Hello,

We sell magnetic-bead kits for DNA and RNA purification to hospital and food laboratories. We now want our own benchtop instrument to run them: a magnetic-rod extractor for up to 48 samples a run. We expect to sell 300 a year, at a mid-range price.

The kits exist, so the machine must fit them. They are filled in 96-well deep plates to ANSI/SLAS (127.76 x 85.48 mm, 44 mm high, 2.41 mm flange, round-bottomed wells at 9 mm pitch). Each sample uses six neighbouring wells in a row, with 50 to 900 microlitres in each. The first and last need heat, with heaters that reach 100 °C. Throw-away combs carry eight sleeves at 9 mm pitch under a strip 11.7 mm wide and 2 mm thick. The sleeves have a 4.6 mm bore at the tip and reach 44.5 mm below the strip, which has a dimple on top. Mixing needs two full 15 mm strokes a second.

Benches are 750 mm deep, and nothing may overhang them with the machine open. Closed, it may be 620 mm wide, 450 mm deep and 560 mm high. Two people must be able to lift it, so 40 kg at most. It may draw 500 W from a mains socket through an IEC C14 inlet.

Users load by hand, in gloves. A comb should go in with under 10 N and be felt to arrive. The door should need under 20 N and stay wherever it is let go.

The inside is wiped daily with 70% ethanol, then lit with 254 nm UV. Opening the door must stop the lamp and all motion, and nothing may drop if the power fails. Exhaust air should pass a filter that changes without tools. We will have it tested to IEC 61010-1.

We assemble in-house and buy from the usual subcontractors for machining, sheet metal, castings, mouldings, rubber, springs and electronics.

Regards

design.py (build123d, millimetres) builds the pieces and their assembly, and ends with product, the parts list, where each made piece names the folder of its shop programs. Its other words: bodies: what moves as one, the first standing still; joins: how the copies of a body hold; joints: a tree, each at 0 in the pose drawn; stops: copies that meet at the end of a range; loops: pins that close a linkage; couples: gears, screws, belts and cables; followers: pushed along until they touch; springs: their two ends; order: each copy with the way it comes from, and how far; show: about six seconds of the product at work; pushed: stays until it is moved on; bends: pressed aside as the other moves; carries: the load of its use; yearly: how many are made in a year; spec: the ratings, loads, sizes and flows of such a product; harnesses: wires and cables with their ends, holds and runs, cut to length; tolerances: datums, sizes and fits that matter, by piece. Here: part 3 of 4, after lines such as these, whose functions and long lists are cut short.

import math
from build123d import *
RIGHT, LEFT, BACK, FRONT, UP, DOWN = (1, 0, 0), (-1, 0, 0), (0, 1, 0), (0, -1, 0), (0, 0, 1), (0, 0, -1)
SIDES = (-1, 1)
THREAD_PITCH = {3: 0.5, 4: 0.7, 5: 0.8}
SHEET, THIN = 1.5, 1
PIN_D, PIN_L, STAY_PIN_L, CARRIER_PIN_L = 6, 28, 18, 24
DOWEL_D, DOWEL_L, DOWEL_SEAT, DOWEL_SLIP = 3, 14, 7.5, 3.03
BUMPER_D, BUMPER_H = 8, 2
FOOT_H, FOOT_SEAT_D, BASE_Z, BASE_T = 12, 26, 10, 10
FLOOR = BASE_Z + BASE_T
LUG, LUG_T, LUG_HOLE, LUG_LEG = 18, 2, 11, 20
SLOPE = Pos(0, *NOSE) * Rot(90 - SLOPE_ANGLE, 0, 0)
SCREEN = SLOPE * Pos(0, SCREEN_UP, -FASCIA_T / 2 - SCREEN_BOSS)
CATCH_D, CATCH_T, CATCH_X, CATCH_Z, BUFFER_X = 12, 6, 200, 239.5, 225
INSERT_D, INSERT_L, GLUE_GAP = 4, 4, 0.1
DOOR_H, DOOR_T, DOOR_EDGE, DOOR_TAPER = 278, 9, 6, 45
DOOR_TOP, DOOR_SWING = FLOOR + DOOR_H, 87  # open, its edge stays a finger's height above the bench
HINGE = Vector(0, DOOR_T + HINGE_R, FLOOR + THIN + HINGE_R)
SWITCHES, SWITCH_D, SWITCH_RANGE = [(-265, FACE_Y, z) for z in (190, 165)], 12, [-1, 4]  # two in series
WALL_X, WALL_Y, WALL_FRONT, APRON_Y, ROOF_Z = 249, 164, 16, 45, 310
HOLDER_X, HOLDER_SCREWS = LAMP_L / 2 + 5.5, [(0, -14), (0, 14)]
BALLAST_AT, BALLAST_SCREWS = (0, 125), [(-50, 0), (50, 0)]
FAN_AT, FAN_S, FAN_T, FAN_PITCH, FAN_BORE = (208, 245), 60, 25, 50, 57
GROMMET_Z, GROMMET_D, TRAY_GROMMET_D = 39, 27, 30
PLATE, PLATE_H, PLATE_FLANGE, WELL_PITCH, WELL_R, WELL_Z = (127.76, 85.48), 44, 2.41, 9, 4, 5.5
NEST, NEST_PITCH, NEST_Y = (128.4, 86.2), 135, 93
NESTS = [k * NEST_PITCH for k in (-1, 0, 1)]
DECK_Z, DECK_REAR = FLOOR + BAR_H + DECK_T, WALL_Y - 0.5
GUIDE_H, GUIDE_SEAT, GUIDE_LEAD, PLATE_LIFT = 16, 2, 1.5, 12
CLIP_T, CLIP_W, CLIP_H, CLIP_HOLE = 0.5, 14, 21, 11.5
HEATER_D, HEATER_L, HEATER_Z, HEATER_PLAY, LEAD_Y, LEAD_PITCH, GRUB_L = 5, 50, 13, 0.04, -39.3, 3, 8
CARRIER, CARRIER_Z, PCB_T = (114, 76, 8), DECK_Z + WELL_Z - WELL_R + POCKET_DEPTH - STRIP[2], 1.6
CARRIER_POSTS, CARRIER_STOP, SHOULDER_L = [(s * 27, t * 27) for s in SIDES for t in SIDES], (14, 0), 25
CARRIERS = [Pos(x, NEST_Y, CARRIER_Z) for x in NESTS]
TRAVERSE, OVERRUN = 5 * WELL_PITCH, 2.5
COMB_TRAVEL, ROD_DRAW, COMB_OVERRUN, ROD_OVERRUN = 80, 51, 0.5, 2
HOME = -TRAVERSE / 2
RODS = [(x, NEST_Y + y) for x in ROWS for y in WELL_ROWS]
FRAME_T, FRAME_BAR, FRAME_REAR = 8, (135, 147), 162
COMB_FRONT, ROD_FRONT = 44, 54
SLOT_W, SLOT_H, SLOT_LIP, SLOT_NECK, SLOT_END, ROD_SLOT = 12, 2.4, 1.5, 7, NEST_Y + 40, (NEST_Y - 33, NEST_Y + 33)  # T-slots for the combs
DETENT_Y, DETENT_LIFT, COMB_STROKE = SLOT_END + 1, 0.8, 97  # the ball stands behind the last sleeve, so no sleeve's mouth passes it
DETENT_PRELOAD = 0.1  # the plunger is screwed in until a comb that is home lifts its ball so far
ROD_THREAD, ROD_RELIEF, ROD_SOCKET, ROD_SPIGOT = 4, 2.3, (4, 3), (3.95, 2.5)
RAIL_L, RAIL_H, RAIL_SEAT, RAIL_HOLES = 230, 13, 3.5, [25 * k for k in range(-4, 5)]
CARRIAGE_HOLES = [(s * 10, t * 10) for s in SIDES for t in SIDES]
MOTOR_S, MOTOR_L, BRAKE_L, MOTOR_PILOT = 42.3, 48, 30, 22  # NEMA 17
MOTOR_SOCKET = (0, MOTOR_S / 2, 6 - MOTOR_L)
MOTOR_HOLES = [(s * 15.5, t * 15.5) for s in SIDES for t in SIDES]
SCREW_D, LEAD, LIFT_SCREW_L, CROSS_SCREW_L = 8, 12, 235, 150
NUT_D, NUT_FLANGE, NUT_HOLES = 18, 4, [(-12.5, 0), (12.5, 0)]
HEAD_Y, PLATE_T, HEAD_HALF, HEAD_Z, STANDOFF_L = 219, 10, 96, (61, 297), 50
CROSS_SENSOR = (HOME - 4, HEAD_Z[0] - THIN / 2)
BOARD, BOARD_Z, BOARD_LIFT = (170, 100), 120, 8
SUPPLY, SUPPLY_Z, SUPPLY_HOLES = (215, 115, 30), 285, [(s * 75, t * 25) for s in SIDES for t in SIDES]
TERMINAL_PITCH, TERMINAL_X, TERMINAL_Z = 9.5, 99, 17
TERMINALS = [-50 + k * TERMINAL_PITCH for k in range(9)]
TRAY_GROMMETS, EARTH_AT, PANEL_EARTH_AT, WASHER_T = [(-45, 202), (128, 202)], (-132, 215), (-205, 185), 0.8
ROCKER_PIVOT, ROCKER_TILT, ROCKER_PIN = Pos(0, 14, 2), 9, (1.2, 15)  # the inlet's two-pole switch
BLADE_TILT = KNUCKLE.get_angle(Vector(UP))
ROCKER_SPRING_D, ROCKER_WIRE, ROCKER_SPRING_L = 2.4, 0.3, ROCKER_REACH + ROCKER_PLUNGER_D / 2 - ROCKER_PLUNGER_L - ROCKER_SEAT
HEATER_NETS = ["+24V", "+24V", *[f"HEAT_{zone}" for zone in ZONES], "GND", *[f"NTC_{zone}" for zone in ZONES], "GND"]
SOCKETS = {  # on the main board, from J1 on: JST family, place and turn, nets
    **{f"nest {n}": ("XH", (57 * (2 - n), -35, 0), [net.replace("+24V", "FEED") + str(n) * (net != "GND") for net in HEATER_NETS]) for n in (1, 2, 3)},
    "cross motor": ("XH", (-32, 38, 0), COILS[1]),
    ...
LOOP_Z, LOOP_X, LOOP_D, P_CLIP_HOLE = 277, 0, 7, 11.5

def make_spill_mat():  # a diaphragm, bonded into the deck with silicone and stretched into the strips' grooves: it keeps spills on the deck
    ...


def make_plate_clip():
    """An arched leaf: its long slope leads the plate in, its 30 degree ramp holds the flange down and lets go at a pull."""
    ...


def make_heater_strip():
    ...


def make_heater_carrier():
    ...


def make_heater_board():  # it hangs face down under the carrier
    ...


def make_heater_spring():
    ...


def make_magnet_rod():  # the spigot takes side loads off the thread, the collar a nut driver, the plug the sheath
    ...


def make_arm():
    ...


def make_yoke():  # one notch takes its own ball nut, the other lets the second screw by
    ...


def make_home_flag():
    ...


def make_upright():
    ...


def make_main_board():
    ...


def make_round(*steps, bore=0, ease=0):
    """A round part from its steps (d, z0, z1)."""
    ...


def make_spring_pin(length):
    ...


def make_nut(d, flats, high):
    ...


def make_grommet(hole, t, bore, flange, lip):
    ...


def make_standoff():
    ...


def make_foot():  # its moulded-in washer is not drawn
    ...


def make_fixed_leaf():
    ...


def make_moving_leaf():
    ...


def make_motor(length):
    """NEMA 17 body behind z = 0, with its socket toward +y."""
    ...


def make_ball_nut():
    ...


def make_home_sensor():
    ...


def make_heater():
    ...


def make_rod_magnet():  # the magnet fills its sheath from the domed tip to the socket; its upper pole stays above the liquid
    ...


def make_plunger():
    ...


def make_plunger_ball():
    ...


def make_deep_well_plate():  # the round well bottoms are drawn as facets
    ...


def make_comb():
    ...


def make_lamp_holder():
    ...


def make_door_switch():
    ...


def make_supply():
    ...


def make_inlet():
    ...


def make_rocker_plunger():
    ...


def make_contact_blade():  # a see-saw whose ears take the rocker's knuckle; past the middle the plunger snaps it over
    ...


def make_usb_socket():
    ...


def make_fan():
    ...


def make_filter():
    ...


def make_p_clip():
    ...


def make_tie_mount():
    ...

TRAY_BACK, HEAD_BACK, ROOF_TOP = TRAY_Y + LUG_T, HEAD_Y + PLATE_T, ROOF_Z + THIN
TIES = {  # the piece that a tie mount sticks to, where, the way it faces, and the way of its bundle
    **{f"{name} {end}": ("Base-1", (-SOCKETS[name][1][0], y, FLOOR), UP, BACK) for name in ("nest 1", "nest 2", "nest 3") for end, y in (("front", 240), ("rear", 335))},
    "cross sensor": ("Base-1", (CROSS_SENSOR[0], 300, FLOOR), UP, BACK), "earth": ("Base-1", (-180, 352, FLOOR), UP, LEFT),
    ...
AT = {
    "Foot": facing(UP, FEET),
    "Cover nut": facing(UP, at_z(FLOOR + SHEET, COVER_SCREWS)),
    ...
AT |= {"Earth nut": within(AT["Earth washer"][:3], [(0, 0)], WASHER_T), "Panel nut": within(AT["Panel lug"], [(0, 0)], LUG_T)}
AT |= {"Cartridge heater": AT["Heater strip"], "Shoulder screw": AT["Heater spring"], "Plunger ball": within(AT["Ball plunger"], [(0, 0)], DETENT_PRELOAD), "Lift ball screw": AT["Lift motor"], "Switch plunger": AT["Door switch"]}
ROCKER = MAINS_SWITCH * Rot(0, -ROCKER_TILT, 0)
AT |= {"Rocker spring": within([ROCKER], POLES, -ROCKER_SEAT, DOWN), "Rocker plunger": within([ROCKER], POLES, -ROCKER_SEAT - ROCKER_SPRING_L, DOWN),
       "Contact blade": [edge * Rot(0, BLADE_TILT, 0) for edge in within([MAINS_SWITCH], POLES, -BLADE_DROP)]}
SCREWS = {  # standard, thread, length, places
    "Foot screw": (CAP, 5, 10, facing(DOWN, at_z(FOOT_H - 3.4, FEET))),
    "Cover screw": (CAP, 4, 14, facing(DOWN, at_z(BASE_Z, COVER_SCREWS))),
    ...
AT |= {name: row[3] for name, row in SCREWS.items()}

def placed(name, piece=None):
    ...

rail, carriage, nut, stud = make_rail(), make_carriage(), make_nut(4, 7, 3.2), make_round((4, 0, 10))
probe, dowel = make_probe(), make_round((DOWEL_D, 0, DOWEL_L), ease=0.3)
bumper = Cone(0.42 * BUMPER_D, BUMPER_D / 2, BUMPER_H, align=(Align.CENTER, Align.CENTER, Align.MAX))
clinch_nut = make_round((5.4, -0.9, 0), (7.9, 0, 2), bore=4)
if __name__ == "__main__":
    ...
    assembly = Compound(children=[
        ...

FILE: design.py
        *placed("Plate clip", make_plate_clip()),  # Plate clip
        *placed("Spill mat", make_spill_mat()),  # Spill mat
        *placed("Heater carrier", make_heater_carrier()),  # Heater carrier
        *placed("Heater board", make_heater_board()),  # Heater board
        *placed("Heater strip", make_heater_strip()),  # Heater strip
        *placed("Heater spring", make_heater_spring()),  # Heater spring
        *placed("Upright", make_upright()),  # Upright
        *placed("Yoke", make_yoke()),  # Yoke
        *placed("Arm", make_arm()),  # Arm
        *placed("Home flag", make_home_flag()),  # Home flag
        *placed("Magnet rod", make_magnet_rod()),  # Magnet rod
        *placed("Main board", make_main_board()),  # Main board
        *placed("Deep-well plate", make_deep_well_plate()),  # Deep-well plate
        *placed("Comb", make_comb()),  # Comb
        *placed("Foot", make_foot()),  # Foot
        *placed("Cover nut", clinch_nut),  # Cover nut
        *placed("Panel nut", clinch_nut),  # Panel nut
        *placed("Post nut", clinch_nut),  # Post nut
        *placed("Fascia insert", make_round((INSERT_D, -INSERT_L, 0), bore=3)),  # Fascia insert
        *placed("Catch magnet", make_round((CATCH_D, 0, CATCH_T))),  # Catch magnet
        *placed("Door buffer", bumper),  # Door buffer
        *placed("Hinge fixed leaf", make_fixed_leaf()),  # Hinge fixed leaf
        *placed("Hinge moving leaf", make_moving_leaf()),  # Hinge moving leaf
        *placed("Stay stop pin", make_spring_pin(STAY_PIN_L)),  # Stay stop pin
        *placed("Cartridge heater", make_heater()),  # Cartridge heater
        *placed("Thermistor", probe),  # Thermistor
        *placed("Thermal fuse", probe),  # Thermal fuse
        *placed("Heater set screw", make_round((3, -GRUB_L, 0), ease=0.4)),  # Heater set screw
        *placed("Shoulder screw", make_round((5, -9.5, 0), (6, 0, SHOULDER_L), (10, SHOULDER_L, SHOULDER_L + 4.5))),  # Shoulder screw
        *placed("Carrier stop pin", make_spring_pin(CARRIER_PIN_L)),  # Carrier stop pin
        *placed("Lift stop pin", make_spring_pin(PIN_L)),  # Lift stop pin
        *placed("Arm dowel", dowel),  # Arm dowel
        *placed("Frame dowel", dowel),  # Frame dowel
        *placed("Cross rail", rail),  # Cross rail
        *placed("Cross carriage", carriage),  # Cross carriage
        *placed("Lift rail", rail),  # Lift rail
        *placed("Lift carriage", carriage),  # Lift carriage
        *placed("Lift motor", make_motor(MOTOR_L + BRAKE_L)),  # Lift motor
        *placed("Lift ball screw", make_round((SCREW_D, -40, LIFT_SCREW_L))),  # Lift ball screw
        *placed("Lift ball nut", make_ball_nut()),  # Lift ball nut
        *placed("Cross motor", make_motor(MOTOR_L)),  # Cross motor
        *placed("Cross ball nut", make_ball_nut()),  # Cross ball nut
        *placed("Home sensor", make_home_sensor()),  # Home sensor
        *placed("Shield standoff", make_standoff()),  # Shield standoff
        *placed("Rod magnet", make_rod_magnet()),  # Rod magnet
        *placed("Bumper", bumper),  # Bumper
        *placed("Ball plunger", make_plunger()),  # Ball plunger
        *placed("Plunger ball", make_plunger_ball()),  # Plunger ball
        *placed("Lamp holder", make_lamp_holder()),  # Lamp holder
        *placed("Ballast nut", make_nut(3, 5.5, 2.4)),  # Ballast nut
        *placed("Wall grommet", make_grommet(GROMMET_D, THIN, 21, 31, 2)),  # Wall grommet
        *placed("Tray grommet", make_grommet(TRAY_GROMMET_D, LUG_T, 24, 37, 2.2)),  # Tray grommet
        *placed("Board standoff", make_round((4.2, 0, BOARD_LIFT), bore=3)),  # Board standoff
        *placed("Power supply", make_supply()),  # Power supply
        *placed("Earth stud", stud),  # Earth stud
        *placed("Earth washer", make_round((8, 0, WASHER_T), bore=4.3)),  # Earth washer
        *placed("Earth nut", nut),  # Earth nut
        *placed("Cable clip", make_p_clip()),  # Cable clip
        *placed("Clip stud", stud),  # Clip stud
        *placed("Clip nut", nut),  # Clip nut
        *placed("Mains inlet", make_inlet()),  # Mains inlet
        *placed("Rocker spring", make_round((ROCKER_SPRING_D, 0, ROCKER_SPRING_L), bore=ROCKER_SPRING_D - 2 * ROCKER_WIRE)),  # Rocker spring
        *placed("Rocker plunger", make_rocker_plunger()),  # Rocker plunger
        *placed("Contact blade", make_contact_blade()),  # Contact blade
        *placed("USB socket", make_usb_socket()),  # USB socket
        *placed("Fan", make_fan()),  # Fan
        *placed("Exhaust filter", make_filter()),  # Exhaust filter
        *placed("Door switch", make_door_switch()),  # Door switch
        *placed("Tie mount", make_tie_mount()),  # Tie mount
        *placed("Foot screw"),  # Foot screw
        *placed("Cover screw"),  # Cover screw
        *placed("Panel screw"),  # Panel screw
        *placed("Fascia screw"),  # Fascia screw
        *placed("Screen screw"),  # Screen screw
        *placed("Liner screw"),  # Liner screw
        *placed("Post foot screw"),  # Post foot screw
        *placed("Post screw"),  # Post screw
        *placed("Window screw"),  # Window screw
        *placed("Bracket screw"),  # Bracket screw
        *placed("Door hinge screw"),  # Door hinge screw
        *placed("Sill hinge screw"),  # Sill hinge screw
        *placed("Sill screw"),  # Sill screw
        *placed("Anchor screw"),  # Anchor screw
        *placed("Stay block screw"),  # Stay block screw
        *placed("Hub screw"),  # Hub screw
        *placed("Stay screw"),  # Stay screw
        *placed("Deck screw"),  # Deck screw
        *placed("Guide screw"),  # Guide screw
        *placed("Plate clip screw"),  # Plate clip screw
        *placed("Strip screw"),  # Strip screw
        *placed("Upright screw"),  # Upright screw
        *placed("Portal screw"),  # Portal screw
        *placed("Cross rail screw"),  # Cross rail screw
        *placed("Lift rail screw"),  # Lift rail screw
        *placed("Head screw"),  # Head screw
        *placed("Yoke screw"),  # Yoke screw
        *placed("Nut block screw"),  # Nut block screw
        *placed("Shelf screw"),  # Shelf screw
        *placed("Lift motor screw"),  # Lift motor screw
        *placed("Cross motor screw"),  # Cross motor screw
        *placed("Lift nut screw"),  # Lift nut screw
        *placed("Cross nut screw"),  # Cross nut screw
        *placed("Arm screw"),  # Arm screw
        *placed("Flag screw"),  # Flag screw
        *placed("Sensor screw"),  # Sensor screw
        *placed("Shield screw"),  # Shield screw
        *placed("Frame screw"),  # Frame screw
        *placed("Holder screw"),  # Holder screw
        *placed("Ballast screw"),  # Ballast screw
        *placed("Tray screw"),  # Tray screw
        *placed("Supply screw"),  # Supply screw
        *placed("Board screw"),  # Board screw
        *placed("Cable clip screw"),  # Cable clip screw
        *placed("Earth screw"),  # Earth screw
        *placed("Fan screw"),  # Fan screw
    ])


# ---- The product

def every(*names):
    return [f"{name}-{k + 1}" for name in names for k in range(len(AT.get(name, [0])))]


def share(k, parts, *names):
    """The k-th of so many equal shares of each piece's copies, counted from 0."""
    return [copy for name in names for n in [len(AT[name]) // parts] for copy in every(name)[k * n:k * n + n]]


def some(name, *numbers):
    return [f"{name}-{n}" for n in numbers]


def made(material, finish, *names, **more):
    return {name: {"folder": name.lower().replace(" ", "_"), "material": material, "finish": finish, **more} for name in names}


def unit(name, material, finish, grams, **more):
    return {"bought": name, "material": material, "finish": finish, "grams": grams, **more}


def threads(d, spots, z0, z1, male=False, pitch=None):
    return [{"male": male, "d": d, "pitch": pitch or THREAD_PITCH[d], "from": [x, y, z0], "to": [x, y, z1]} for x, y in spots]


def put(way, travel, *items, **more):
    """A step of assembly; a piece's name stands for all its copies."""
    return {"put": [c for item in items for c in ([item] if item[0] == "@" or item[-1].isdigit() else every(item))], "from": way, "travel": travel, **more}


def group(name, first, *steps):
    return {"group": name, "steps": [{"put": [first]}, *steps]}


def mounts(*hosts):
    """The steps that stick the tie mounts to these copies."""
    return [put(way, 8, MOUNT[tie]) for tie, (host, _, way, _) in TIES.items() if host in hosts]


def joint(name, kind, base, moves, at, axis, limits=None, **more):
    return {"name": name, "type": kind, "on": base, "moves": moves, "at": at, "axis": axis, **({"range": limits} if limits else {}), **more}


def spot(name, k=0, *offset):
    """A point of the k-th copy, given in the piece's own coordinates."""
    return (AT[name][k] * Pos(*offset)).position


AXIS = [(0, 0)]
MOUNT = dict(zip(TIES, every("Tie mount")))
SLOPE_BACK = -Plane(SLOPE).z_dir
RAIL_UNIT = "profile rail and carriage miniature 12, long, 230 long, 3.72 kN"
LIFT_UNIT = "ball screw stepper motor 17 x 48, 8 x 12, 235 long, 1.5 A, 2.8 mH, 0.45 N m, with power-off brake 24 V 3 W"
CROSS_UNIT = "ball screw stepper motor 17 x 48, 8 x 12, 150 long, 1.5 A, 2.8 mH, 0.45 N m"
HINGE_UNIT = "friction torque hinge 40 x 40, 0.5 N m, countersunk for M4"
PLUNGER_UNIT = "ball plunger M4 x 9, slot, stainless, 4 to 9 N, thread lock"
INLET_UNIT = "power entry module, IEC C14 inlet with rocker switch and 4 A fuse, snap-in, 3 N; switch springs 1 N/mm, free length 8"
FAN_UNIT = "axial fan 60 x 60 x 25, 24 V 2 W, 38 m3/h"
FILTER_UNIT = "fan filter 60 mm: screwed holder, snap-on guard with fine filter pad"
SWITCH_UNIT = "plunger door switch, snap-in 12 mm, normally open, 3 A, closes after 2 of 5 mm, 1 N"
NUT_THREADS = threads(SCREW_D, AXIS, NUT_FLANGE, -24, False, LEAD) + threads(3, NUT_HOLES, 0, NUT_FLANGE)
CROSS_RANGE, COMB_RANGE, ROD_RANGE = [-OVERRUN, TRAVERSE + OVERRUN], [-COMB_TRAVEL - COMB_OVERRUN, ROD_DRAW], [-COMB_TRAVEL - ROD_DRAW, ROD_OVERRUN]
CARRIER_RANGE = [BASE_Z + CARRIER_PIN_L + CARRIER[2] - CARRIER_Z, FLOOR + SHOULDER_L - CARRIER_Z]
HANDS = ("left", "right")
TURN = 360 / LEAD  # degrees of a motor for each millimetre
COMBS_DOWN = {"comb motor": -COMB_TRAVEL * TURN}
LOCKED = [f"{name} screw" for name in (  # they are pivots, shake with the head or get hot; the magnet rods are locked too
    "Hub", "Stay", "Stay block", "Bracket", "Door hinge", "Sill hinge", "Anchor", "Plate clip", "Strip", "Cross rail", "Lift rail", "Head", "Yoke", "Nut block", "Shelf",
    "Lift motor", "Cross motor", "Lift nut", "Cross nut", "Arm", "Frame", "Flag", "Sensor", "Shield", "Cable clip")]

PIECES = {
    **made("aluminium 6061-T6", "white paint", "Base"),
    **made("aluminium 6061-T6", "#e6e4e3 paint", "Door"),
    **made("steel DC01", "white paint", "Cover", "Fascia lug", "Panel lug", "Rear panel", "Left post", "Right post", "Sill"),
    **made("cast polyurethane", "black paint", "Fascia"),
    "Window pane": unit("toughened glass pane 442 x 147 x 4, grey, corners R22, edges ground", "glass", "#202020 clear", 646),
    **made("foam", "black foam", "Window gasket", "Duct seal"),
    **made("stainless steel 304", "stainless steel", "Liner", "Roof", "Duct", "Shield", "Window frame", "Home flag", "Stay bracket", "Stay arm", "Stay link"),
    **made("stainless steel 304", "stainless steel", "Heater spring"),
    **made("spring steel", "zinc steel", "Torsion spring"),
    **made("silicone", "grey rubber", "Spill mat", flexible=True),
    **made("stainless steel 316", "stainless steel", "Magnet rod", threads=threads(3, AXIS, ROD_THREAD - FRAME_T, -FRAME_T, True)),
    **made("stainless spring steel 301", "stainless steel", "Plate clip", flexible=True),
    **made("brass C360", "brass", "Stay bush"),

    **made("aluminium 6061-T6", "aluminium", "Deck", "Front bar", "Side bar", "Plate guide", "Heater strip", "Stay block", "Spring anchor",
           "Upright", "Portal plate", "Nut block", "Motor shelf"),
    **made("aluminium 6061-T6", "black anodised aluminium", "Head plate", "Yoke", "Arm", "Comb frame"),
    **made("aluminium 6061-T6", "black anodised aluminium", "Rod frame", threads=threads(3, RODS, FRAME_T - ROD_SOCKET[1], 0)),
    **made("G10 laminate", "#b9c48a plastic", "Heater carrier"),
    **made("galvanised steel DX51D", "zinc steel", "Tray"),
    **made("FR4", "green", "Main board", "Heater board"),
    **{name: {"bought": f"{standard} {'M' * (standard != 'TAPPING')}{d}x{length}" + ", thread lock" * (name in LOCKED), "finish": "stainless steel"} for name, (standard, d, length, _) in SCREWS.items()},
    **{name: {"bought": size} for name, size in {
        "Cover nut": "CLINCH M4", "Panel nut": "CLINCH M4", "Post nut": "CLINCH M4", "Fascia insert": "INSERT M3x4", "Board standoff": "STANDOFF M3x8",
        "Earth stud": "STUD M4x10", "Clip stud": "STUD M4x10", "Earth nut": "ISO4032 M4", "Clip nut": "ISO4032 M4", "Ballast nut": "ISO4032 M3",
        "Catch magnet": f"MAGNET {CATCH_D}x{CATCH_T}", "Heater set screw": f"ISO4026 M3x{GRUB_L}", **dict.fromkeys(("Bumper", "Door buffer"), f"FOOT {BUMPER_D}x{BUMPER_H}"),
        **dict.fromkeys(("Arm dowel", "Frame dowel"), f"ISO2338 {DOWEL_D}x{DOWEL_L}")}.items()},
    "Rod magnet": unit("NdFeB rod magnet 3 x 40, N42SH for 150 C, in a round-ended 316L sheath 3.5 x 48", "NdFeB", "stainless steel", 2.9),
    **{f"{name} stop pin": unit(f"slotted spring pin ISO 8752 {PIN_D} x {length}, stainless", "stainless spring steel", "stainless steel", length * 0.13)
       for name, length in (("Stay", STAY_PIN_L), ("Carrier", CARRIER_PIN_L), ("Lift", PIN_L))},
    "Deep-well plate": unit("96 deep-well plate 2.2 ml, round bottom, SBS, short flange 2.41", "PP", "clear", 90, prop=True),
    "Comb": unit("comb of 8 magnet sleeves", "PP", "clear", 5),  # thrown away after each run like the plates
    "Foot": unit("conical rubber instrument foot 25 x 12 for M5, 14 kg", "rubber", "black rubber", 6),
    "Hinge fixed leaf": unit(HINGE_UNIT, "zinc die-cast", "chrome", 38),
    "Hinge moving leaf": unit(HINGE_UNIT, "zinc die-cast", "chrome", 27),
    "Shoulder screw": unit("shoulder screw 6 x 25, M5, ISO 7379, thread lock", "stainless steel", "stainless steel", 9, threads=threads(5, AXIS, 0, -9.5, True)),
    "Shield standoff": unit("hexagon spacer M3 x 50, male-female, stainless", "stainless steel", "stainless steel", 11,
                            threads=threads(3, AXIS, 0, -6, True) + threads(3, AXIS, STANDOFF_L, STANDOFF_L - 6)),
    **{f"{axis} rail": unit(RAIL_UNIT, "bearing steel", "ground steel", 150) for axis in ("Cross", "Lift")},
    **{f"{axis} carriage": unit(RAIL_UNIT, "bearing steel", "ground steel", 54, threads=threads(3, CARRIAGE_HOLES, RAIL_H, RAIL_H - 3.5)) for axis in ("Cross", "Lift")},
    "Lift motor": unit(LIFT_UNIT, "steel", "black paint", 520, threads=threads(3, MOTOR_HOLES, 0, -4.5)),
    "Lift ball screw": unit(LIFT_UNIT, "bearing steel", "ground steel", 95, threads=threads(SCREW_D, AXIS, 3, LIFT_SCREW_L, True, LEAD)),
    "Lift ball nut": unit(LIFT_UNIT, "bearing steel", "ground steel", 50, threads=NUT_THREADS),
    "Cross motor": unit(CROSS_UNIT, "steel", "black paint", 350, threads=threads(3, MOTOR_HOLES, 0, -4.5)),
    "Cross ball screw": unit(CROSS_UNIT, "bearing steel", "ground steel", 65, threads=threads(SCREW_D, AXIS, 3, CROSS_SCREW_L, True, LEAD)),
    "Cross ball nut": unit(CROSS_UNIT, "bearing steel", "ground steel", 50, threads=NUT_THREADS),
    "Home sensor": unit("slotted optical sensor, 5 mm gap, 5 V, NPN, with leads", "PBT", "black plastic", 3),
    "Ball plunger": unit(PLUNGER_UNIT, "stainless steel", "stainless steel", 0.67, threads=threads(4, AXIS, 0, 9, True)),
    "Plunger ball": unit(PLUNGER_UNIT, "hardened steel", "stainless steel", 0.06),
    "Cartridge heater": unit("cartridge heater 5 x 50, 24 V 20 W, sleeved solid leads", "stainless steel", "stainless steel", 6),
    "Thermistor": unit("NTC thermistor probe 100k, 4 mm can, 200 C", "ceramic", "white", 0.4),
    "Thermal fuse": unit("thermal fuse 150 C, 3 A, radial, 4 mm can", "ceramic", "white", 0.4),
    "UV lamp": unit("germicidal lamp T5 8 W, 254 nm, G5", "glass", "clear", 25),
    "Lamp holder": unit("G5 lamp holder with spring clip and leads", "PBT", "white plastic", 8, threads=threads(3, HOLDER_SCREWS, 0, -7)),
    "Ballast": unit("electronic ballast 24 V DC for one 8 W tube", "PC", "white plastic", 60),
    "Touchscreen": unit("7 inch touch display module 800 x 480, serial, USB host, 24 V 4 W", "glass", "#12308c plastic", 260),
    "Door switch": unit(SWITCH_UNIT, "PA6", "light grey plastic", 6),
    "Switch plunger": unit(SWITCH_UNIT, "acetal", "grey plastic", 0.5),
    "Power supply": unit("enclosed power supply 24 V 350 W, 14.6 A, 215 x 115 x 30", "aluminium", "aluminium", 760, threads=threads(4, SUPPLY_HOLES, 0, 4.5)),
    "Mains inlet": unit(INLET_UNIT, "PA6", "black plastic", 27),  # the links from inlet through fuse to switch are not drawn
    "Mains rocker": unit(INLET_UNIT, "PC", "red plastic", 1.5),
    "Rocker spring": unit(INLET_UNIT, "spring steel", "zinc steel", 0.04),
    "Rocker plunger": unit(INLET_UNIT, "PA6", "white plastic", 0.03),
    "Contact blade": unit(INLET_UNIT, "brass", "silver", 0.4),
    "USB socket": unit("USB-A feed-through panel socket, snap-in 22 mm", "PA6", "black plastic", 12),
    "Fan": unit(FAN_UNIT, "PBT", "black plastic", 35),
    "Fan rotor": unit(FAN_UNIT, "PBT", "dark grey plastic", 20),
    "Exhaust filter": unit(FILTER_UNIT, "PP", "black plastic", 6),
    "Filter cap": unit(FILTER_UNIT, "PP", "black plastic", 9),
    "Wall grommet": unit("rubber grommet for a 27 mm hole, 27 x 21, 1 mm panel", "rubber", "black rubber", 2, flexible=True),
    "Tray grommet": unit("rubber grommet for a 30 mm hole, 30 x 24, 2 mm panel", "rubber", "black rubber", 4, flexible=True),
    "Earth washer": unit("toothed lock washer for M4", "spring steel", "zinc steel", 0.1),
    "Tie mount": unit("self-adhesive cable tie mount 12.5 x 12.5", "PA6", "white plastic", 0.3),
    "Cable clip": unit("nylon P-clip 7 mm, 10 wide, M4, black", "PA6", "black plastic", 0.7, flexible=True),
}

LIFT_PARTS = ("Yoke", "Lift carriage", "Yoke screw", "Lift ball nut", "Lift nut screw", "Arm", "Arm screw", "Arm dowel", "Frame screw", "Frame dowel")
BODIES = {
    "frame": ["Base-1"],
    "door": every("Door", "Window pane", "Window gasket", "Window frame", "Window screw", "Stay bracket", "Bracket screw", "Hinge moving leaf", "Door hinge screw", "Spring anchor", "Anchor screw")
    + some("Catch magnet", 3, 4) + some("Stay bush", 5, 6) + some("Stay screw", 3, 4),
    **{f"{hand} stay arm": [f"Stay arm-{k + 1}", f"Stay bush-{k + 3}", f"Stay screw-{k + 1}"] for k, hand in enumerate(HANDS)},
    **{f"{hand} stay link": [f"Stay link-{k + 1}"] for k, hand in enumerate(HANDS)},
    "head": every("Head plate", "Cross carriage", "Head screw", "Nut block", "Nut block screw", "Cross ball nut", "Cross nut screw", "Lift rail", "Lift rail screw", "Lift stop pin",
                  "Motor shelf", "Shelf screw", "Lift motor", "Lift motor screw", "Flag screw", "Shield", "Shield standoff", "Shield screw", "Cable clip screw")
    + some("Home sensor", 1, 2) + some("Sensor screw", 1, 2, 3, 4) + ["Home flag-3", "Cable clip-1"] + [MOUNT[tie] for tie in ("head", "comb sensor", "rod sensor")],
    "comb carrier": every("Comb frame", "Bumper", "Ball plunger") + share(0, 2, *LIFT_PARTS) + ["Home flag-1"],
    "rod carrier": every("Rod frame", "Magnet rod", "Rod magnet") + share(1, 2, *LIFT_PARTS) + ["Home flag-2"],
    "cross screw": ["Cross ball screw-1"], "comb screw": ["Lift ball screw-1"], "rod screw": ["Lift ball screw-2"],
    **{f"heater {k + 1}": share(k, 3, "Heater carrier", "Heater board", "Heater strip", "Cartridge heater", "Thermistor", "Thermal fuse", "Strip screw", "Heater set screw") for k in range(3)},
    **{f"plate {n}": [f"Deep-well plate-{n}"] for n in (1, 2, 3)},
    **{f"comb {n}": [f"Comb-{n}"] for n in range(1, 7)},
    **{f"ball {n}": [f"Plunger ball-{n}"] for n in range(1, 7)},
    "rocker": every("Mains rocker", "Rocker spring"), "fan rotor": ["Fan rotor-1"],
    **{f"{name.lower()} {n}": [f"{name}-{n}"] for name in ("Switch plunger", "Rocker plunger", "Contact blade") for n in (1, 2)},
}

JOINS = [
    *[[c, "Cover-1", "weld"] for c in every("Fascia lug", "Panel lug")],  # spot welds
    ["Roof-1", "Liner-1", "weld"], ["Duct-1", "Liner-1", "weld"],  # spot welds; TIG tacks
    *[[c, "Cover-1", "press"] for c in every("Cover nut") + ["Earth stud-3"]],
    *[[a, b, "press"] for a, b in zip(every("Panel nut"), every("Panel lug"))],
    ["Post nut-1", "Left post-1", "press"], ["Post nut-2", "Right post-1", "press"],
    *[[c, "Tray-1", "press"] for c in every("Board standoff", "Clip stud")],
    ["Earth stud-1", "Tray-1", "press"], ["Earth stud-2", "Rear panel-1", "press"],
    *[[c, "Base-1", "press"] for c in every("Carrier stop pin")],
    *[[c, "Head plate-1", "press"] for c in every("Lift stop pin")],
    *[[a, b, "press"] for a, b in zip(every("Stay stop pin"), every("Stay block"))],
    *[[c, f"Yoke-{k + 1}", "press"] for k in range(2) for c in share(k, 2, "Arm dowel")],
    *[[a, b, "press"] for a, b in zip(every("Frame dowel"), every("Arm"))],
    *[[c, "Fascia-1", "glue"] for c in every("Fascia insert") + some("Catch magnet", 1, 2)],  # epoxy, as cast polyurethane does not melt
    *[[c, "Door-1", "glue"] for c in some("Catch magnet", 3, 4)], *[[c, "Fascia-1", "glue"] for c in every("Door buffer")], *[[c, "Deck-1", "glue"] for c in every("Spill mat")],
    ["Duct seal-1", "Fan-1", "glue"], ["Window gasket-1", "Window pane-1", "glue"], ["Window gasket-1", "Door-1", "glue"],
    *[[a, b, "glue"] for a, b in zip(every("Rod magnet"), every("Magnet rod"))],  # heat-cured epoxy
    *[[c, "Comb frame-1", "glue"] for c in every("Bumper")],
    *[[c, f"Heater board-{k + 1}", "solder"] for k in range(3) for c in share(k, 3, "Cartridge heater", "Thermistor", "Thermal fuse")],  # the cans sit in thermal paste
    *[[MOUNT[tie], row[0], "glue"] for tie, row in TIES.items()],
    *[["UV lamp-1", c, "clamp"] for c in every("Lamp holder")],  # sprung contacts grip its pins
    *[[c, "Liner-1", "snap"] for c in every("Wall grommet")],
    *[[c, "Tray-1", "snap"] for c in every("Tray grommet")],
    *[[c, "Left post-1", "snap"] for c in every("Door switch")], ["Mains inlet-1", "Rear panel-1", "snap"], ["USB socket-1", "Rear panel-1", "snap"],
]

JOINTS = [
    # The torsion spring carries the door, the hinges' friction holds it where it is left, and the magnets draw it in over the last 7 mm
    joint("door", "hinge", "frame", "door", HINGE, RIGHT, [0, DOOR_SWING], holds_by=["Hinge fixed leaf-1", "Hinge moving leaf-1"]),
    *[joint(f"{hand} stay hub", "hinge", "frame", f"{hand} stay arm", spot("Stay arm", k), RIGHT) for k, hand in enumerate(HANDS)],
    *[joint(f"{hand} stay eye", "hinge", "door", f"{hand} stay link", spot("Stay link", k), RIGHT) for k, hand in enumerate(HANDS)],
    joint("traverse", "slide", "frame", "head", spot("Cross carriage"), RIGHT, CROSS_RANGE),
    # The lifts share their rails: the combs rise past home only under raised rods, and the rods go down only as far as the combs let them
    joint("comb lift", "slide", "head", "comb carrier", spot("Lift carriage"), UP, COMB_RANGE),
    joint("rod lift", "slide", "head", "rod carrier", spot("Lift carriage", 2), UP, ROD_RANGE, after=COMBS_DOWN),
    joint("cross motor", "hinge", "frame", "cross screw", spot("Cross motor"), LEFT, [end * TURN for end in CROSS_RANGE]),
    joint("comb motor", "hinge", "head", "comb screw", spot("Lift motor"), DOWN, [end * TURN for end in COMB_RANGE], holds_by=["Lift motor-1", "Lift ball screw-1"]),
    joint("rod motor", "hinge", "head", "rod screw", spot("Lift motor", 1), DOWN, [end * TURN for end in ROD_RANGE], holds_by=["Lift motor-2", "Lift ball screw-2"], after=COMBS_DOWN),
    *[joint(f"heater {k + 1}", "slide", "frame", f"heater {k + 1}", c.position, UP, CARRIER_RANGE, holds_by="load", after={f"plate {k + 1}": PLATE_LIFT}) for k, c in enumerate(CARRIERS)],
    # A plate snaps under its two clips and presses its heaters down; above its guides it is lifted on and carried out through the door
    *[joint(f"plate {k + 1}", "slide", "frame", f"plate {k + 1}", spot("Deep-well plate", k), UP, [0, PLATE_LIFT], lifts_off=True, after={"door": DOOR_SWING}) for k in range(3)],
    *[joint(f"comb {k + 1}", "slide", "comb carrier", f"comb {k + 1}", spot("Ball plunger", k), FRONT, [0, COMB_STROKE], comes_out=True, after={"door": DOOR_SWING}) for k in range(6)],
    *[joint(f"detent {k + 1}", "slide", "comb carrier", f"ball {k + 1}", spot("Ball plunger", k), UP, [-DETENT_PRELOAD, DETENT_LIFT - DETENT_PRELOAD]) for k in range(6)],
    *[joint(f"door switch {k + 1}", "slide", "frame", f"switch plunger {k + 1}", at, FRONT, SWITCH_RANGE) for k, at in enumerate(SWITCHES)],
    joint("mains switch", "hinge", "frame", "rocker", ROCKER.position, UP, [0, 2 * ROCKER_TILT], holds_by=["Mains inlet-1", "Mains rocker-1"]),
    *[joint(f"contact blade {k + 1}", "hinge", "frame", f"contact blade {k + 1}", spot("Contact blade", k), DOWN, [0, 2 * BLADE_TILT]) for k in range(2)],
    *[joint(f"rocker plunger {k + 1}", "slide", "rocker", f"rocker plunger {k + 1}", spot("Rocker plunger", k), Plane(ROCKER).z_dir, [-0.2, 1]) for k in range(2)],
    joint("fan", "hinge", "frame", "fan rotor", spot("Fan"), FRONT),
]

ORDER = [
    {"put": ["Base-1"]}, put(DOWN, 20, "Foot"), put(DOWN, 25, "Foot screw"), *mounts("Base-1"),
    # portal and head
    put(UP, 20, "Upright"), put(DOWN, 25, "Upright screw"), put(FRONT, 20, "Portal plate"), put(FRONT, 25, "Portal screw"),
    put(FRONT, 20, "Cross rail", "Home sensor-3"), put(FRONT, 20, "Cross rail screw", *some("Sensor screw", 5, 6)),
    put(LEFT, 80, *some("Cross carriage", 1, 2)), put(RIGHT, 130, *some("Cross carriage", 3, 4)),
    group("drives", "Motor shelf-1", *mounts("Motor shelf-1"),
          *[put(FRONT, 50, *share(k, 2, "Lift motor", "Lift ball screw", "Lift ball nut")) for k in range(2)], put(DOWN, 15, "Lift motor screw")),
    group("head", "Head plate-1", *mounts("Head plate-1"), put(FRONT, 20, "Lift stop pin"), put(FRONT, 20, "Lift rail", *some("Home sensor", 1, 2)),
          put(FRONT, 20, "Lift rail screw", *some("Sensor screw", 1, 2, 3, 4)),
          put(DOWN, 140, *some("Lift carriage", 1, 2)), put(UP, 60, *some("Lift carriage", 3, 4)),
          put(BACK, 20, "Nut block", "Cable clip-1"), put(FRONT, 25, "Nut block screw"), put(BACK, 20, "Cable clip screw"),
          put(DOWN, 20, "Home flag-3"), put(DOWN, 20, "Flag screw"), put(FRONT, 30, "Yoke"), put(FRONT, 35, "Yoke screw"),
          put(FRONT, 60, "@drives"), put(UP, 20, "Shelf screw"), put(UP, 40, *share(0, 2, "Lift nut screw")), put(DOWN, 40, *share(1, 2, "Lift nut screw")),
          put(FRONT, 40, "Arm"), put(FRONT, 30, *some("Home flag", 1, 2)),
          *[put(way, 20, *share(k, 4, "Arm dowel", "Arm screw")) for k, way in enumerate((LEFT, RIGHT, RIGHT, LEFT))], put(FRONT, 20, "Shield standoff")),
    put(FRONT, 80, "@head"), put(FRONT, 20, "Head screw"), put(FRONT, 40, "Shield"), put(FRONT, 15, "Shield screw"),
    put(BACK, 80, "Cross motor", "Cross ball screw", "Cross ball nut"), put(LEFT, 20, "Cross motor screw"), put(LEFT, 35, "Cross nut screw"),
    # chamber
    group("chamber", "Liner-1", put(UP, 30, "Roof"), put(BACK, 20, "Duct"), put(FRONT, 15, "Wall grommet"), *mounts("Liner-1", "Roof-1"),
          put(DOWN, 15, "Lamp holder"), put(UP, 15, "Holder screw", "Ballast"), put(UP, 15, "Ballast screw"), put(DOWN, 15, "Ballast nut"), put(DOWN, 25, "UV lamp")),
    put(FRONT, 360, "@chamber"), put(UP, 15, "Liner screw"),
    group("left post", "Left post-1", put(LEFT, 10, "Post nut-1"), put(FRONT, 35, "Door switch", "Switch plunger")),
    group("right post", "Right post-1", put(RIGHT, 10, "Post nut-2")),
    put(LEFT, 40, "@left post"), put(RIGHT, 40, "@right post"), put(UP, 15, "Post foot screw"), put(FRONT, 40, "Sill"), put(UP, 15, "Sill screw"),
    *[step for k, (inward, outward) in enumerate(((RIGHT, LEFT), (LEFT, RIGHT))) for step in (
        group(f"stay {k + 1}", f"Stay block-{k + 1}", put(inward, 20, f"Stay stop pin-{k + 1}"), put(inward, 10, f"Stay arm-{k + 1}"),
              put(inward, 10, f"Stay bush-{k + 1}"), put(inward, 18, f"Hub screw-{k + 1}")),
        put(inward, 20, f"@stay {k + 1}"), put(inward, 15, f"Post screw-{k + 1}"), put(outward, 15, *share(k, 2, "Stay block screw")))],
    # heaters and deck
    put(UP, 30, "Carrier stop pin", "Heater spring"),
    *[step for k in range(3) for step in (
        group(f"heater board {k + 1}", f"Heater board-{k + 1}", put(UP, 15, *share(k, 3, "Thermistor", "Thermal fuse"))),
        *[group(f"strip {n}", f"Heater strip-{n}", put(FRONT, 75, f"Cartridge heater-{n}"), put(DOWN, 15, f"Heater set screw-{n}")) for n in range(4 * k + 1, 4 * k + 5)],
        group(f"heater {k + 1}", f"Heater carrier-{k + 1}", put(DOWN, 20, f"@heater board {k + 1}"), *[put(UP, 20, f"@strip {n}") for n in range(4 * k + 1, 4 * k + 5)],
              put(DOWN, 20, *share(k, 3, "Strip screw"))),
        put(UP, 40, f"@heater {k + 1}"))],
    put(UP, 40, "Shoulder screw"), put(UP, 50, "Front bar", "Side bar"),
    group("deck", "Deck-1", put(UP, 10, "Spill mat"), put(UP, 15, "Plate guide", "Plate clip"), put(DOWN, 15, "Guide screw"), put(UP, 20, "Plate clip screw")),
    put(UP, 30, "@deck"), {"put": every("Deck screw"), "path": [[0, 0, 70], [0, -170, 0]]},
    # frames, each set by a dowel in a hole and one in a slot; the user loads combs and plates into the finished machine
    group("rods", "Rod frame-1", put(DOWN, 15, "Magnet rod"), put(DOWN, 15, "Rod magnet")),
    put(DOWN, 25, "@rods"), put(DOWN, 18, *share(1, 2, "Frame dowel", "Frame screw")),
    group("comb frame", "Comb frame-1", put(UP, 10, "Bumper"), put(FRONT, 110, "Comb")),
    put(FRONT, 170, "@comb frame"), put(UP, 18, *share(0, 2, "Frame dowel", "Frame screw")),
    *[{"put": share(k, 6, "Ball plunger", "Plunger ball"), "path": [[0, 0, 12], [20, 0, 0], [0, -170, 0]]} for k in range(6)],
    {"put": every("Deep-well plate"), "path": [[0, 0, CLIP_H + 4], [0, -170, 0]]},
    # electrics; each earth nut and screw goes on again over its ring terminal
    group("tray", "Tray-1", put(FRONT, 15, "Board standoff", "Earth stud-1"), put(BACK, 15, "Clip stud", "Earth washer-1"), put(FRONT, 20, "Tray grommet", "Cable clip-2"),
          put(FRONT, 15, "Clip nut"), put(BACK, 20, "Power supply", "Main board", "Earth nut-1"), put(FRONT, 15, "Supply screw"), put(BACK, 15, "Board screw"), *mounts("Tray-1")),
    put(UP, 10, "Earth washer-4"), put(UP, 15, "Earth screw"), put(BACK, 70, "@tray"), put(BACK, 15, "Tray screw"),
    # door
    group("door", "Door-1", put(BACK, 15, "Window gasket", *some("Catch magnet", 3, 4)), put(BACK, 15, "Window pane"), put(BACK, 15, "Window frame"),
          put(BACK, 15, "Window screw", "Stay bracket", "Spring anchor"), put(BACK, 20, "Bracket screw", "Anchor screw"), put(DOWN, 15, "Torsion spring"),
          *[put(BACK, 20, *share(k, 2, "Hinge fixed leaf", "Hinge moving leaf")) for k in range(2)], put(BACK, 15, "Door hinge screw"),
          *[put(way, 12, copy) for k, way in enumerate((LEFT, RIGHT)) for copy in (f"Stay link-{k + 1}", f"Stay bush-{k + 5}", f"Stay screw-{k + 3}")]),
    put(FRONT, 50, "@door"), {"put": every("Sill hinge screw"), "path": [[0, 0, 40], [0, -6, 0], [0, 0, DOOR_H]]},
    *[put(way, 12, copy) for k, way in enumerate((RIGHT, LEFT)) for copy in (f"Stay bush-{k + 3}", f"Stay screw-{k + 1}")],
    # cover and rear panel
    group("fascia", "Fascia-1", put(BACK, 10, *some("Fascia insert", 1, 2), *some("Catch magnet", 1, 2)), put(FRONT, 10, "Door buffer"), put(SLOPE_BACK, 10, *every("Fascia insert")[2:]),
          put(SLOPE_BACK, 20, "Touchscreen"), put(SLOPE_BACK, 12, "Screen screw")),
    *[group(f"lug {n}", f"Panel lug-{n}", put(FRONT, 10, f"Panel nut-{n}")) for n in range(1, 7)],
    group("cover", "Cover-1", put(UP, 10, "Cover nut"), put(DOWN, 15, "Earth stud-3"), put(FRONT, 30, "Fascia lug"), *[put(BACK, 20, f"@lug {n}") for n in range(1, 7)], put(FRONT, 120, "@fascia"),
          put(BACK, 12, *some("Fascia screw", 1, 2)), put(SLOPE_BACK, 12, *every("Fascia screw")[2:])),
    put(UP, 400, "@cover"), put(DOWN, 20, "Cover screw"), put(UP, 15, "Earth washer-3"), put(UP, 15, "Earth nut-3"),
    group("rear panel", "Rear panel-1", put(BACK, 15, "Earth stud-2"), put(FRONT, 15, "Earth washer-2"), put(FRONT, 15, "Earth nut-2"),
          put(BACK, 35, "Mains inlet", "Mains rocker", "Rocker spring", "Rocker plunger", "Contact blade"), put(BACK, 30, "USB socket"), put(BACK, 30, "Exhaust filter", "Filter cap"),
          put(FRONT, 20, "Fan", "Fan rotor"), put(BACK, 25, "Fan screw"), put(FRONT, 10, "Duct seal")),
    put(BACK, 45, "@rear panel"), put(BACK, 15, "Panel screw"),
]


# ---- Wiring

COLOURS = {"+24V": "red", "AUX": "red", "+5V": "orange", "GND": "black", "HEAT": "violet", "NTC": "white", "HOME": "white",
           "_A1": "black", "_A2": "green", "_B1": "red", "_B2": "blue", "UV": "violet", "RX": "green", "": "yellow"}


def wire(net, start, end, size, amps):
    return [net, start, end, f"{size} {next(colour for key, colour in COLOURS.items() if key in net)}", amps]


def socket(name, **more):
    return {name: {"board": "Main board-1", "ref": f"J{list(SOCKETS).index(name) + 1}", "keyed": "label", **more}}


def from_socket(name, first, count, end, size, amps):
    """Wires from a run of a socket's pins to the first pins of another end."""
    return [wire(SOCKETS[name][2][first - 1 + k], f"{name}.{first + k}", f"{end}.{k + 1}", size, amps) for k in range(count)]


def cable(kind, d, wires):
    """These wires as the cores of one cable."""
    start, end = (pin.split(".")[0] for pin in wires[0][1:3])
    cores = [[net, a.split(".")[1], b.split(".")[1], size.split()[-1], amps] for net, a, b, size, amps in wires]
    return {"kind": f"{len(cores)}x{kind} cable", "d": d, "from": start, "to": end, "cores": cores}


def end_on(copy, by, at, out, **more):
    return {"on": copy, "by": by, "at": at, "out": out, **more}


def harness(name, after, ends, runs, wires, d, holds={}, **more):
    """d: the bundle's size where it is tied."""
    passed = [stop for run in runs for stop in (run["via"] if isinstance(run, dict) else run)]
    ties = {f"{tie} tie": {"tie": MOUNT[tie], "at": Vector(at) + Vector(way) * (3.6 + (d[tie] if isinstance(d, dict) else d) / 2), "along": along}
            for tie, (_, at, way, along) in TIES.items() if f"{tie} tie" in passed}
    return {"name": name, "after": after, "ends": ends, "holds": ties | holds, "runs": runs, "wires": wires, **more}


def sleeved(*via):
    return {"via": via, "cover": "sleeve"}


def terminal(k):
    return end_on("Power supply-1", "fork", spot("Power supply", 0, TERMINAL_X, TERMINALS[k], TERMINAL_Z), LEFT, row=BACK)


def screen_end(by, y):
    return end_on("Touchscreen-1", by, (SCREEN * Pos(60, y, -6)).position, RIGHT, row=Plane(SLOPE).y_dir)


WIRED = "Tray screw-1"
PANEL_LOOP = 260  # free length to the rear panel, which stands aside while it is wired
HARNESSES = [
    harness("Mains", WIRED, {"inlet": end_on("Mains inlet-1", "spade 4.8", spot("Mains inlet", 0, 0, 0, -24), FRONT, row=UP, pitch=12),
                             "L": terminal(0), "N": terminal(1), "PE": terminal(2), "stud": end_on("Earth stud-1", "ring M4", spot("Earth nut"), LEFT, row=BACK),
                             "panel stud": end_on("Earth stud-2", "ring M4", spot("Earth nut", 1), RIGHT, row=FRONT),
                             "cover stud": end_on("Earth stud-3", "ring M4", spot("Earth nut", 2), RIGHT, row=UP),
                             "base screw": end_on("Earth screw-1", "ring M4", spot("Earth screw"), RIGHT, row=UP)},
            [sleeved("inlet", PANEL_LOOP, (-235, 310, 150), "mains tie"), ["mains tie", 65, "fork", 44, "L"], ["fork", 48, "N"], ["fork", 53, "PE"], ["mains tie", 58, "stud"], ["mains tie", PANEL_LOOP, (-200, 350, 265), "panel stud"],
             ["mains tie", 50, "earth high tie", 122, (-148, 352, 65), "earth tie", 52, "base screw"], ["earth tie", 100, "cover stud"]],
            [["L", "inlet.1", "L.1", "0.75 mm2 brown", 2.2], ["N", "inlet.2", "N.1", "0.75 mm2 blue", 2.2],
             *[["PE", *ends, "0.75 mm2 green-yellow"] for ends in (("inlet.3", "stud.1"), ("stud.1", "PE.1"), ("inlet.3", "panel stud.1"),
                                                                   ("panel stud.1", "base screw.1"), ("base screw.1", "cover stud.1"))]], 5,
            {"fork": {"at": (-150, 343, 225), "along": UP}}),
    harness("Supply", WIRED, {"board": {"board": "Main board-1", "ref": f"J{len(SOCKETS) + 1}"}, "minus": terminal(5), "plus": terminal(6)},
            [{"via": ["board", 130, (-112, 355, 200), "fork"], "cover": "twisted"}, ["fork", 44, "minus"], ["fork", 54, "plus"]],
            [["VIN", "plus.1", "board.1", "2.5 mm2 red", 12], ["GND", "minus.1", "board.2", "2.5 mm2 black", 12]], 7, {"fork": {"at": (-135, 358, 255), "along": UP}}),
    *[harness(f"Heaters {n}", "Shoulder screw-1", {**socket(nest, after=WIRED), "heaters": {"board": f"Heater board-{n}", "ref": "J1"}},  # plugged in before the deck goes on
              [["heaters", 140 if x else 95, (x, WALL_Y + 8, GROMMET_Z - 5), f"{nest} front tie", 96, f"{nest} rear tie", 98, nest]], [], 7.5,
              cables=[cable("0.25 silicone", 7.4, [wire(f"{a}>{b}" if a != b else a, f"{nest}.{k}", f"heaters.{k}", "", {"+24V": 1.7, "HEAT": 0.85}.get(b[:4], 0.001))
                                                   for k, (a, b) in enumerate(zip(SOCKETS[nest][2], HEATER_NETS), 1)])])
      for n, x in enumerate(NESTS, 1) for nest in [f"nest {n}"]],
    harness("Cross motor", WIRED, {**socket("cross motor"), "motor": end_on("Cross motor-1", "JST PH 4", spot("Cross motor", 0, *MOTOR_SOCKET), UP, row=BACK)},
            [sleeved("cross motor", 70, "cross motor tie", 120, spot("Tray grommet", 1), "motor")], from_socket("cross motor", 1, 4, "motor", "AWG24", 1.5), 4),
    harness("Cross sensor", WIRED, {**socket("cross sensor"), "sensor": end_on("Home sensor-3", "lead", spot("Home sensor", 2, 12.5, 0, 1.7), DOWN, row=RIGHT, pitch=1.2)},
            [sleeved("sensor", 75, (CROSS_SENSOR[0], 247, 34), "cross sensor tie", 110, (CROSS_SENSOR[0], 350, 45), "cross sensor")], from_socket("cross sensor", 1, 3, "sensor", "AWG28", 0.02), 2.8),
    harness("Head", WIRED, {**socket("head motors"), **socket("head sensors"), **{name: end for k, lift in enumerate(("comb", "rod")) for name, end in {
                f"{lift} motor": end_on(f"Lift motor-{k + 1}", "JST PH 4", spot("Lift motor", k, *MOTOR_SOCKET), BACK, row=RIGHT, keyed="label"),
                f"{lift} brake": end_on(f"Lift motor-{k + 1}", "lead", spot("Lift motor", k, 0, MOTOR_S / 2, -MOTOR_L - BRAKE_L / 2), BACK, row=RIGHT, pitch=1.2),
                f"{lift} sensor": end_on(f"Home sensor-{k + 1}", "lead", spot("Home sensor", k, 5, 0, 2) + (0, 0, 3.5), UP, row=RIGHT, pitch=1.2)}.items()}},
            [sleeved("head motors", 55, "plugs"), sleeved("head sensors", 65, "plugs"),
             {"via": ["plugs", 50, "head rear tie", 70, "tray clip", 200, (75, 275, LOOP_Z), "head clip", 36, "head tie"], "cover": "braid"},
             sleeved("head tie", 80, (-52, 245, 300), "motors"), *[["motors", length, f"{lift} {part}"] for lift in ("comb", "rod") for part, length in (("motor", 46), ("brake", 65))],
             sleeved("head tie", 115, (-100, 224, 303), "comb sensor tie", 47, "comb sensor"), sleeved("head tie", 80, (-42, 228, 312), "rod sensor tie", 100, (55, 216, 305), "rod sensor")],
            [w for k, lift in enumerate(("comb", "rod")) for w in from_socket("head motors", 1 + 4 * k, 4, f"{lift} motor", "AWG24 flex", 1.5)
             + from_socket("head motors", 9 + 2 * k, 2, f"{lift} brake", "AWG26 flex", 0.13) + from_socket("head sensors", 1 + 3 * k, 3, f"{lift} sensor", "AWG26 flex", 0.02)],
            {"head rear": LOOP_D, "head": LOOP_D, "comb sensor": 3, "rod sensor": 3},
            {"plugs": {"at": spot("Tray grommet", 0, 0, 0, -14), "along": FRONT}, "motors": {"at": (HOME, 245, 330), "along": UP},
             **{f"{where} clip": {"by": f"Cable clip-{k + 1}", "at": spot("Cable clip", k, 0, 0, LOOP_D / 2 + 1.2), "along": way} for k, (where, way) in enumerate((("head", LEFT), ("tray", RIGHT)))}}),
    harness("Chamber", WIRED, {**socket("chamber"), **{f"switch {k + 1}": end_on(f"Door switch-{k + 1}", "spade 2.8", spot("Door switch", k, 0, 0, -24), BACK, row=UP, pitch=6) for k in range(2)},
                               "ballast": end_on("Ballast-1", "spring", (-44, BALLAST_AT[1], ROOF_TOP + 10), LEFT, row=BACK, pitch=3.5)},
            [sleeved("chamber", 75, "chamber tie", 138, "floor tie", 148, "wall tie"),
             sleeved("wall tie", 125, (-250, 172, 190), "side wall tie", 82, "switch 1"), sleeved("side wall tie", 87, "switch 2"), sleeved("wall tie", 141, "wall top tie", 115, (-210, 165, 320), "ballast tie", 128, "ballast")],
            from_socket("chamber", 1, 2, "switch 1", "AWG24", 0.4) + from_socket("chamber", 3, 2, "switch 2", "AWG24", 0.4) + from_socket("chamber", 5, 2, "ballast", "AWG24", 0.4), 4),
    *[harness(f"Lamp {hand}", "UV lamp-1", {"ballast": end_on("Ballast-1", "spring", (25 * s, BALLAST_AT[1] - 15, ROOF_TOP + 10), FRONT, row=RIGHT, pitch=3.5),
                                            "holder": end_on(f"Lamp holder-{k + 1}", "lead", spot("Lamp holder", k, 0, 0, 3), UP, row=BACK, pitch=2.5)},
              [["ballast", 150, "holder"]], [[f"FILAMENT_{k}{pin}", f"ballast.{pin}", f"holder.{pin}", "AWG22 600 V white", 0.2] for pin in (1, 2)], 3)
      for k, (hand, s) in enumerate(zip(HANDS, SIDES))],
    harness("Screen", WIRED, {**socket("screen"), "display": screen_end("JST PH 5", -20)},
            [["screen", 130, (100, 352, 205), "screen low tie", 86, "screen high tie", 210, (125, 315, 356), "screen tie", 200, "display"]],
            [], 4.4, cables=[cable("0.14", 4.2, from_socket("screen", 1, 5, "display", "", 0.2))]),
    harness("USB", WIRED, {"panel": end_on("USB socket-1", "USB-A", spot("USB socket", 0, 0, 0, -22), FRONT, row=RIGHT), "display": screen_end("micro USB", 15)},
            [["panel", PANEL_LOOP + 70, (225, 260, 430), "usb tie", 215, "display"]], [], 4, cables=[{"kind": "USB cable", "d": 4, "from": "panel", "to": "display", "amps": 0.5}]),
    harness("Fan", WIRED, {**socket("fan"), "motor": end_on("Fan-1", "lead", spot("Fan", 0, -15, -FAN_S / 2, 12), DOWN, row=RIGHT, pitch=1.5)},
            [["fan", 65, "fan tie", PANEL_LOOP, (215, 350, 105), "motor"]], from_socket("fan", 1, 2, "motor", "AWG24", 0.1), 2.8),
]


# ---- At work

def head_to(column, combs, rods, seconds):
    return {"move": {"cross motor": (column - 1) * WELL_PITCH * TURN, "comb motor": -combs * TURN, "rod motor": -rods * TURN}, "seconds": seconds}


def act(name, moved, start, end, grip, at, by, curve):
    return {"act": name, "joint": moved, "from": start, "to": end, "grip": grip, "at": at, "hold": "Base-1", "by": by, "curve": curve, "source": "worked"}


HOP = PLATE_H + 4
DIPPED, DRAWN = (COMB_TRAVEL, COMB_TRAVEL + ROD_DRAW), (COMB_TRAVEL - HOP, COMB_TRAVEL + ROD_DRAW - HOP)
SHOW = [
    {"move": {"door": DOOR_SWING}, "seconds": 0.9},
    head_to(1, COMB_TRAVEL, 0, 0.4), head_to(1, COMB_TRAVEL - 20, 0, 0.2), head_to(1, COMB_TRAVEL, 0, 0.2),  # the bare sleeves mix
    head_to(1, *DIPPED, 0.5), head_to(1, *DRAWN, 0.3),  # the rods gather the beads and lift them out
    head_to(3, *DRAWN, 0.25), head_to(3, *DIPPED, 0.25), head_to(3, *DRAWN, 0.25),  # wash
    head_to(6, *DRAWN, 0.3), head_to(6, *DIPPED, 0.25), head_to(6, COMB_TRAVEL, 0, 0.4),  # release in the last column
    head_to(6, 0, 0, 0.3), head_to(1, 0, 0, 0.3),
    {"move": {"door": 0}, "seconds": 0.8}, {"light": True, "seconds": 0.7},
]

DOOR_GRIP = ("Door-1", (0, DOOR_EDGE / 2, DOOR_TOP - 8), ["Torsion spring-1", *every("Catch magnet"), *map(list, zip(every("Hinge fixed leaf"), every("Hinge moving leaf"))), "friction cartridges"])
PLATE_GRIP = ("Deep-well plate-2", (2 * CLIP_W, NEST_Y - PLATE[1] / 2 + 2, DECK_Z + PLATE_H - 8), [[c, "Deep-well plate-2"] for c in share(1, 3, "Plate clip")] + share(1, 3, "Heater spring"))
COMB_GRIP = ("Comb-3", spot("Comb", 2, 0, COMB_FRONT - 10, SLOT_LIP + 1), ["Ball plunger-3", ["Plunger ball-3", "Comb-3"], ["Comb-3", "Comb frame-1"]])
ROCKER_GRIP = ("Mains rocker-1", spot("Mains inlet", 0, 7, 14, 6), [*every("Rocker spring"), *map(list, zip(every("Rocker plunger"), every("Contact blade")))])
ACTS = [
    act("key press", "mains switch", 0, 2 * ROCKER_TILT, *ROCKER_GRIP, [[0, 3.3], [4.5, 2.2], [9, 0.6], [13.5, -1], [2 * ROCKER_TILT, -1.9]]),
    act("door open", "door", 0, DOOR_SWING, *DOOR_GRIP, [[0, 16], [2, 7], [10, 4], [40, 2], [DOOR_SWING, 5]]),
    act("plate in nest", "plate 2", PLATE_LIFT, 0, *PLATE_GRIP, [[12, 1], [8, 2], [4.5, 3.6], [2, -2], [0, 1]]),
    act("comb in", "comb 3", COMB_STROKE, 0, *COMB_GRIP, [[COMB_STROKE, 0.1], [5.6, 0.1], [5.4, 6.9], [4.5, 2.1], [0.9, 2.1], [0, -2.9]]),
    act("door close", "door", DOOR_SWING, 0, *DOOR_GRIP, [[DOOR_SWING, 3], [40, 6], [10, 4], [2, 1], [0, -8]]),
    act("comb out", "comb 3", 0, COMB_STROKE, *COMB_GRIP, [[0, 6.6], [0.05, 6.9], [0.9, 2.1], [4.5, 2.1], [5.4, -3], [5.6, 0.1], [COMB_STROKE, 0.1]]),
    act("plate out of nest", "plate 2", 0, PLATE_LIFT, *PLATE_GRIP, [[0, 5], [2, 11], [3, 3], [7, 0.9], [12, 0.9]]),
]

product = {
    "name": "Automated magnetic bead nucleic acid extractor, 48 samples",
    "yearly": 300,
    "pieces": PIECES, "bodies": BODIES, "joins": JOINS, "joints": JOINTS, "order": ORDER, "harnesses": HARNESSES,
    "loops": [{"between": [f"{hand} stay link", f"{hand} stay arm"], "at": spot("Stay bush", k + 2), "axis": RIGHT} for k, hand in enumerate(HANDS)],
    "couples": [{"follows": slide, "drive": motor, "ratio": 1 / TURN, "between": [f"{axis} ball nut-{n}", f"{axis} ball screw-{n}"]}
                for slide, motor, axis, n in (("traverse", "cross motor", "Cross", 1), ("comb lift", "comb motor", "Lift", 1), ("rod lift", "rod motor", "Lift", 2))],
    "stops": [
        {"joint": "door", "at": 0, "between": ["Door-1", "Door buffer-1"]},
        {"joint": "door", "at": DOOR_SWING, "between": ["Stay arm-1", "Stay stop pin-1"]},
        *[{"joint": "traverse", "at": end, "between": ["Nut block-1", "Portal plate-1"]} for end in CROSS_RANGE],
        {"joint": "comb lift", "at": COMB_RANGE[0], "between": ["Yoke-1", "Lift stop pin-1"]},
        {"joint": "comb lift", "at": COMB_RANGE[1], "between": ["Bumper-1", "Rod frame-1"]},
        {"joint": "rod lift", "at": ROD_RANGE[0], "between": ["Rod frame-1", "Bumper-1"]},
        {"joint": "rod lift", "at": ROD_RANGE[1], "between": ["Yoke-2", "Lift stop pin-2"]},
        *[{"joint": f"heater {k + 1}", "at": end, "between": [f"Heater carrier-{k + 1}", stop]}
          for k in range(3) for end, stop in zip(CARRIER_RANGE, (f"Carrier stop pin-{k + 1}", f"Shoulder screw-{4 * k + 1}"))],
    ],
    "followers": [
        *[{"joint": f"door switch {n}", "between": [f"Switch plunger-{n}", "Door-1"], "toward": 1} for n in (1, 2)],
        *[{"joint": f"detent {n}", "between": [f"Plunger ball-{n}", f"Comb-{n}"], "toward": -1} for n in range(1, 7)],
        *[{"joint": f"contact blade {n}", "between": [f"Contact blade-{n}", "Mains rocker-1"], "pushed": True} for n in (1, 2)],
        *[{"joint": f"rocker plunger {n}", "between": [f"Rocker plunger-{n}", f"Contact blade-{n}"], "toward": -1} for n in (1, 2)],
    ],
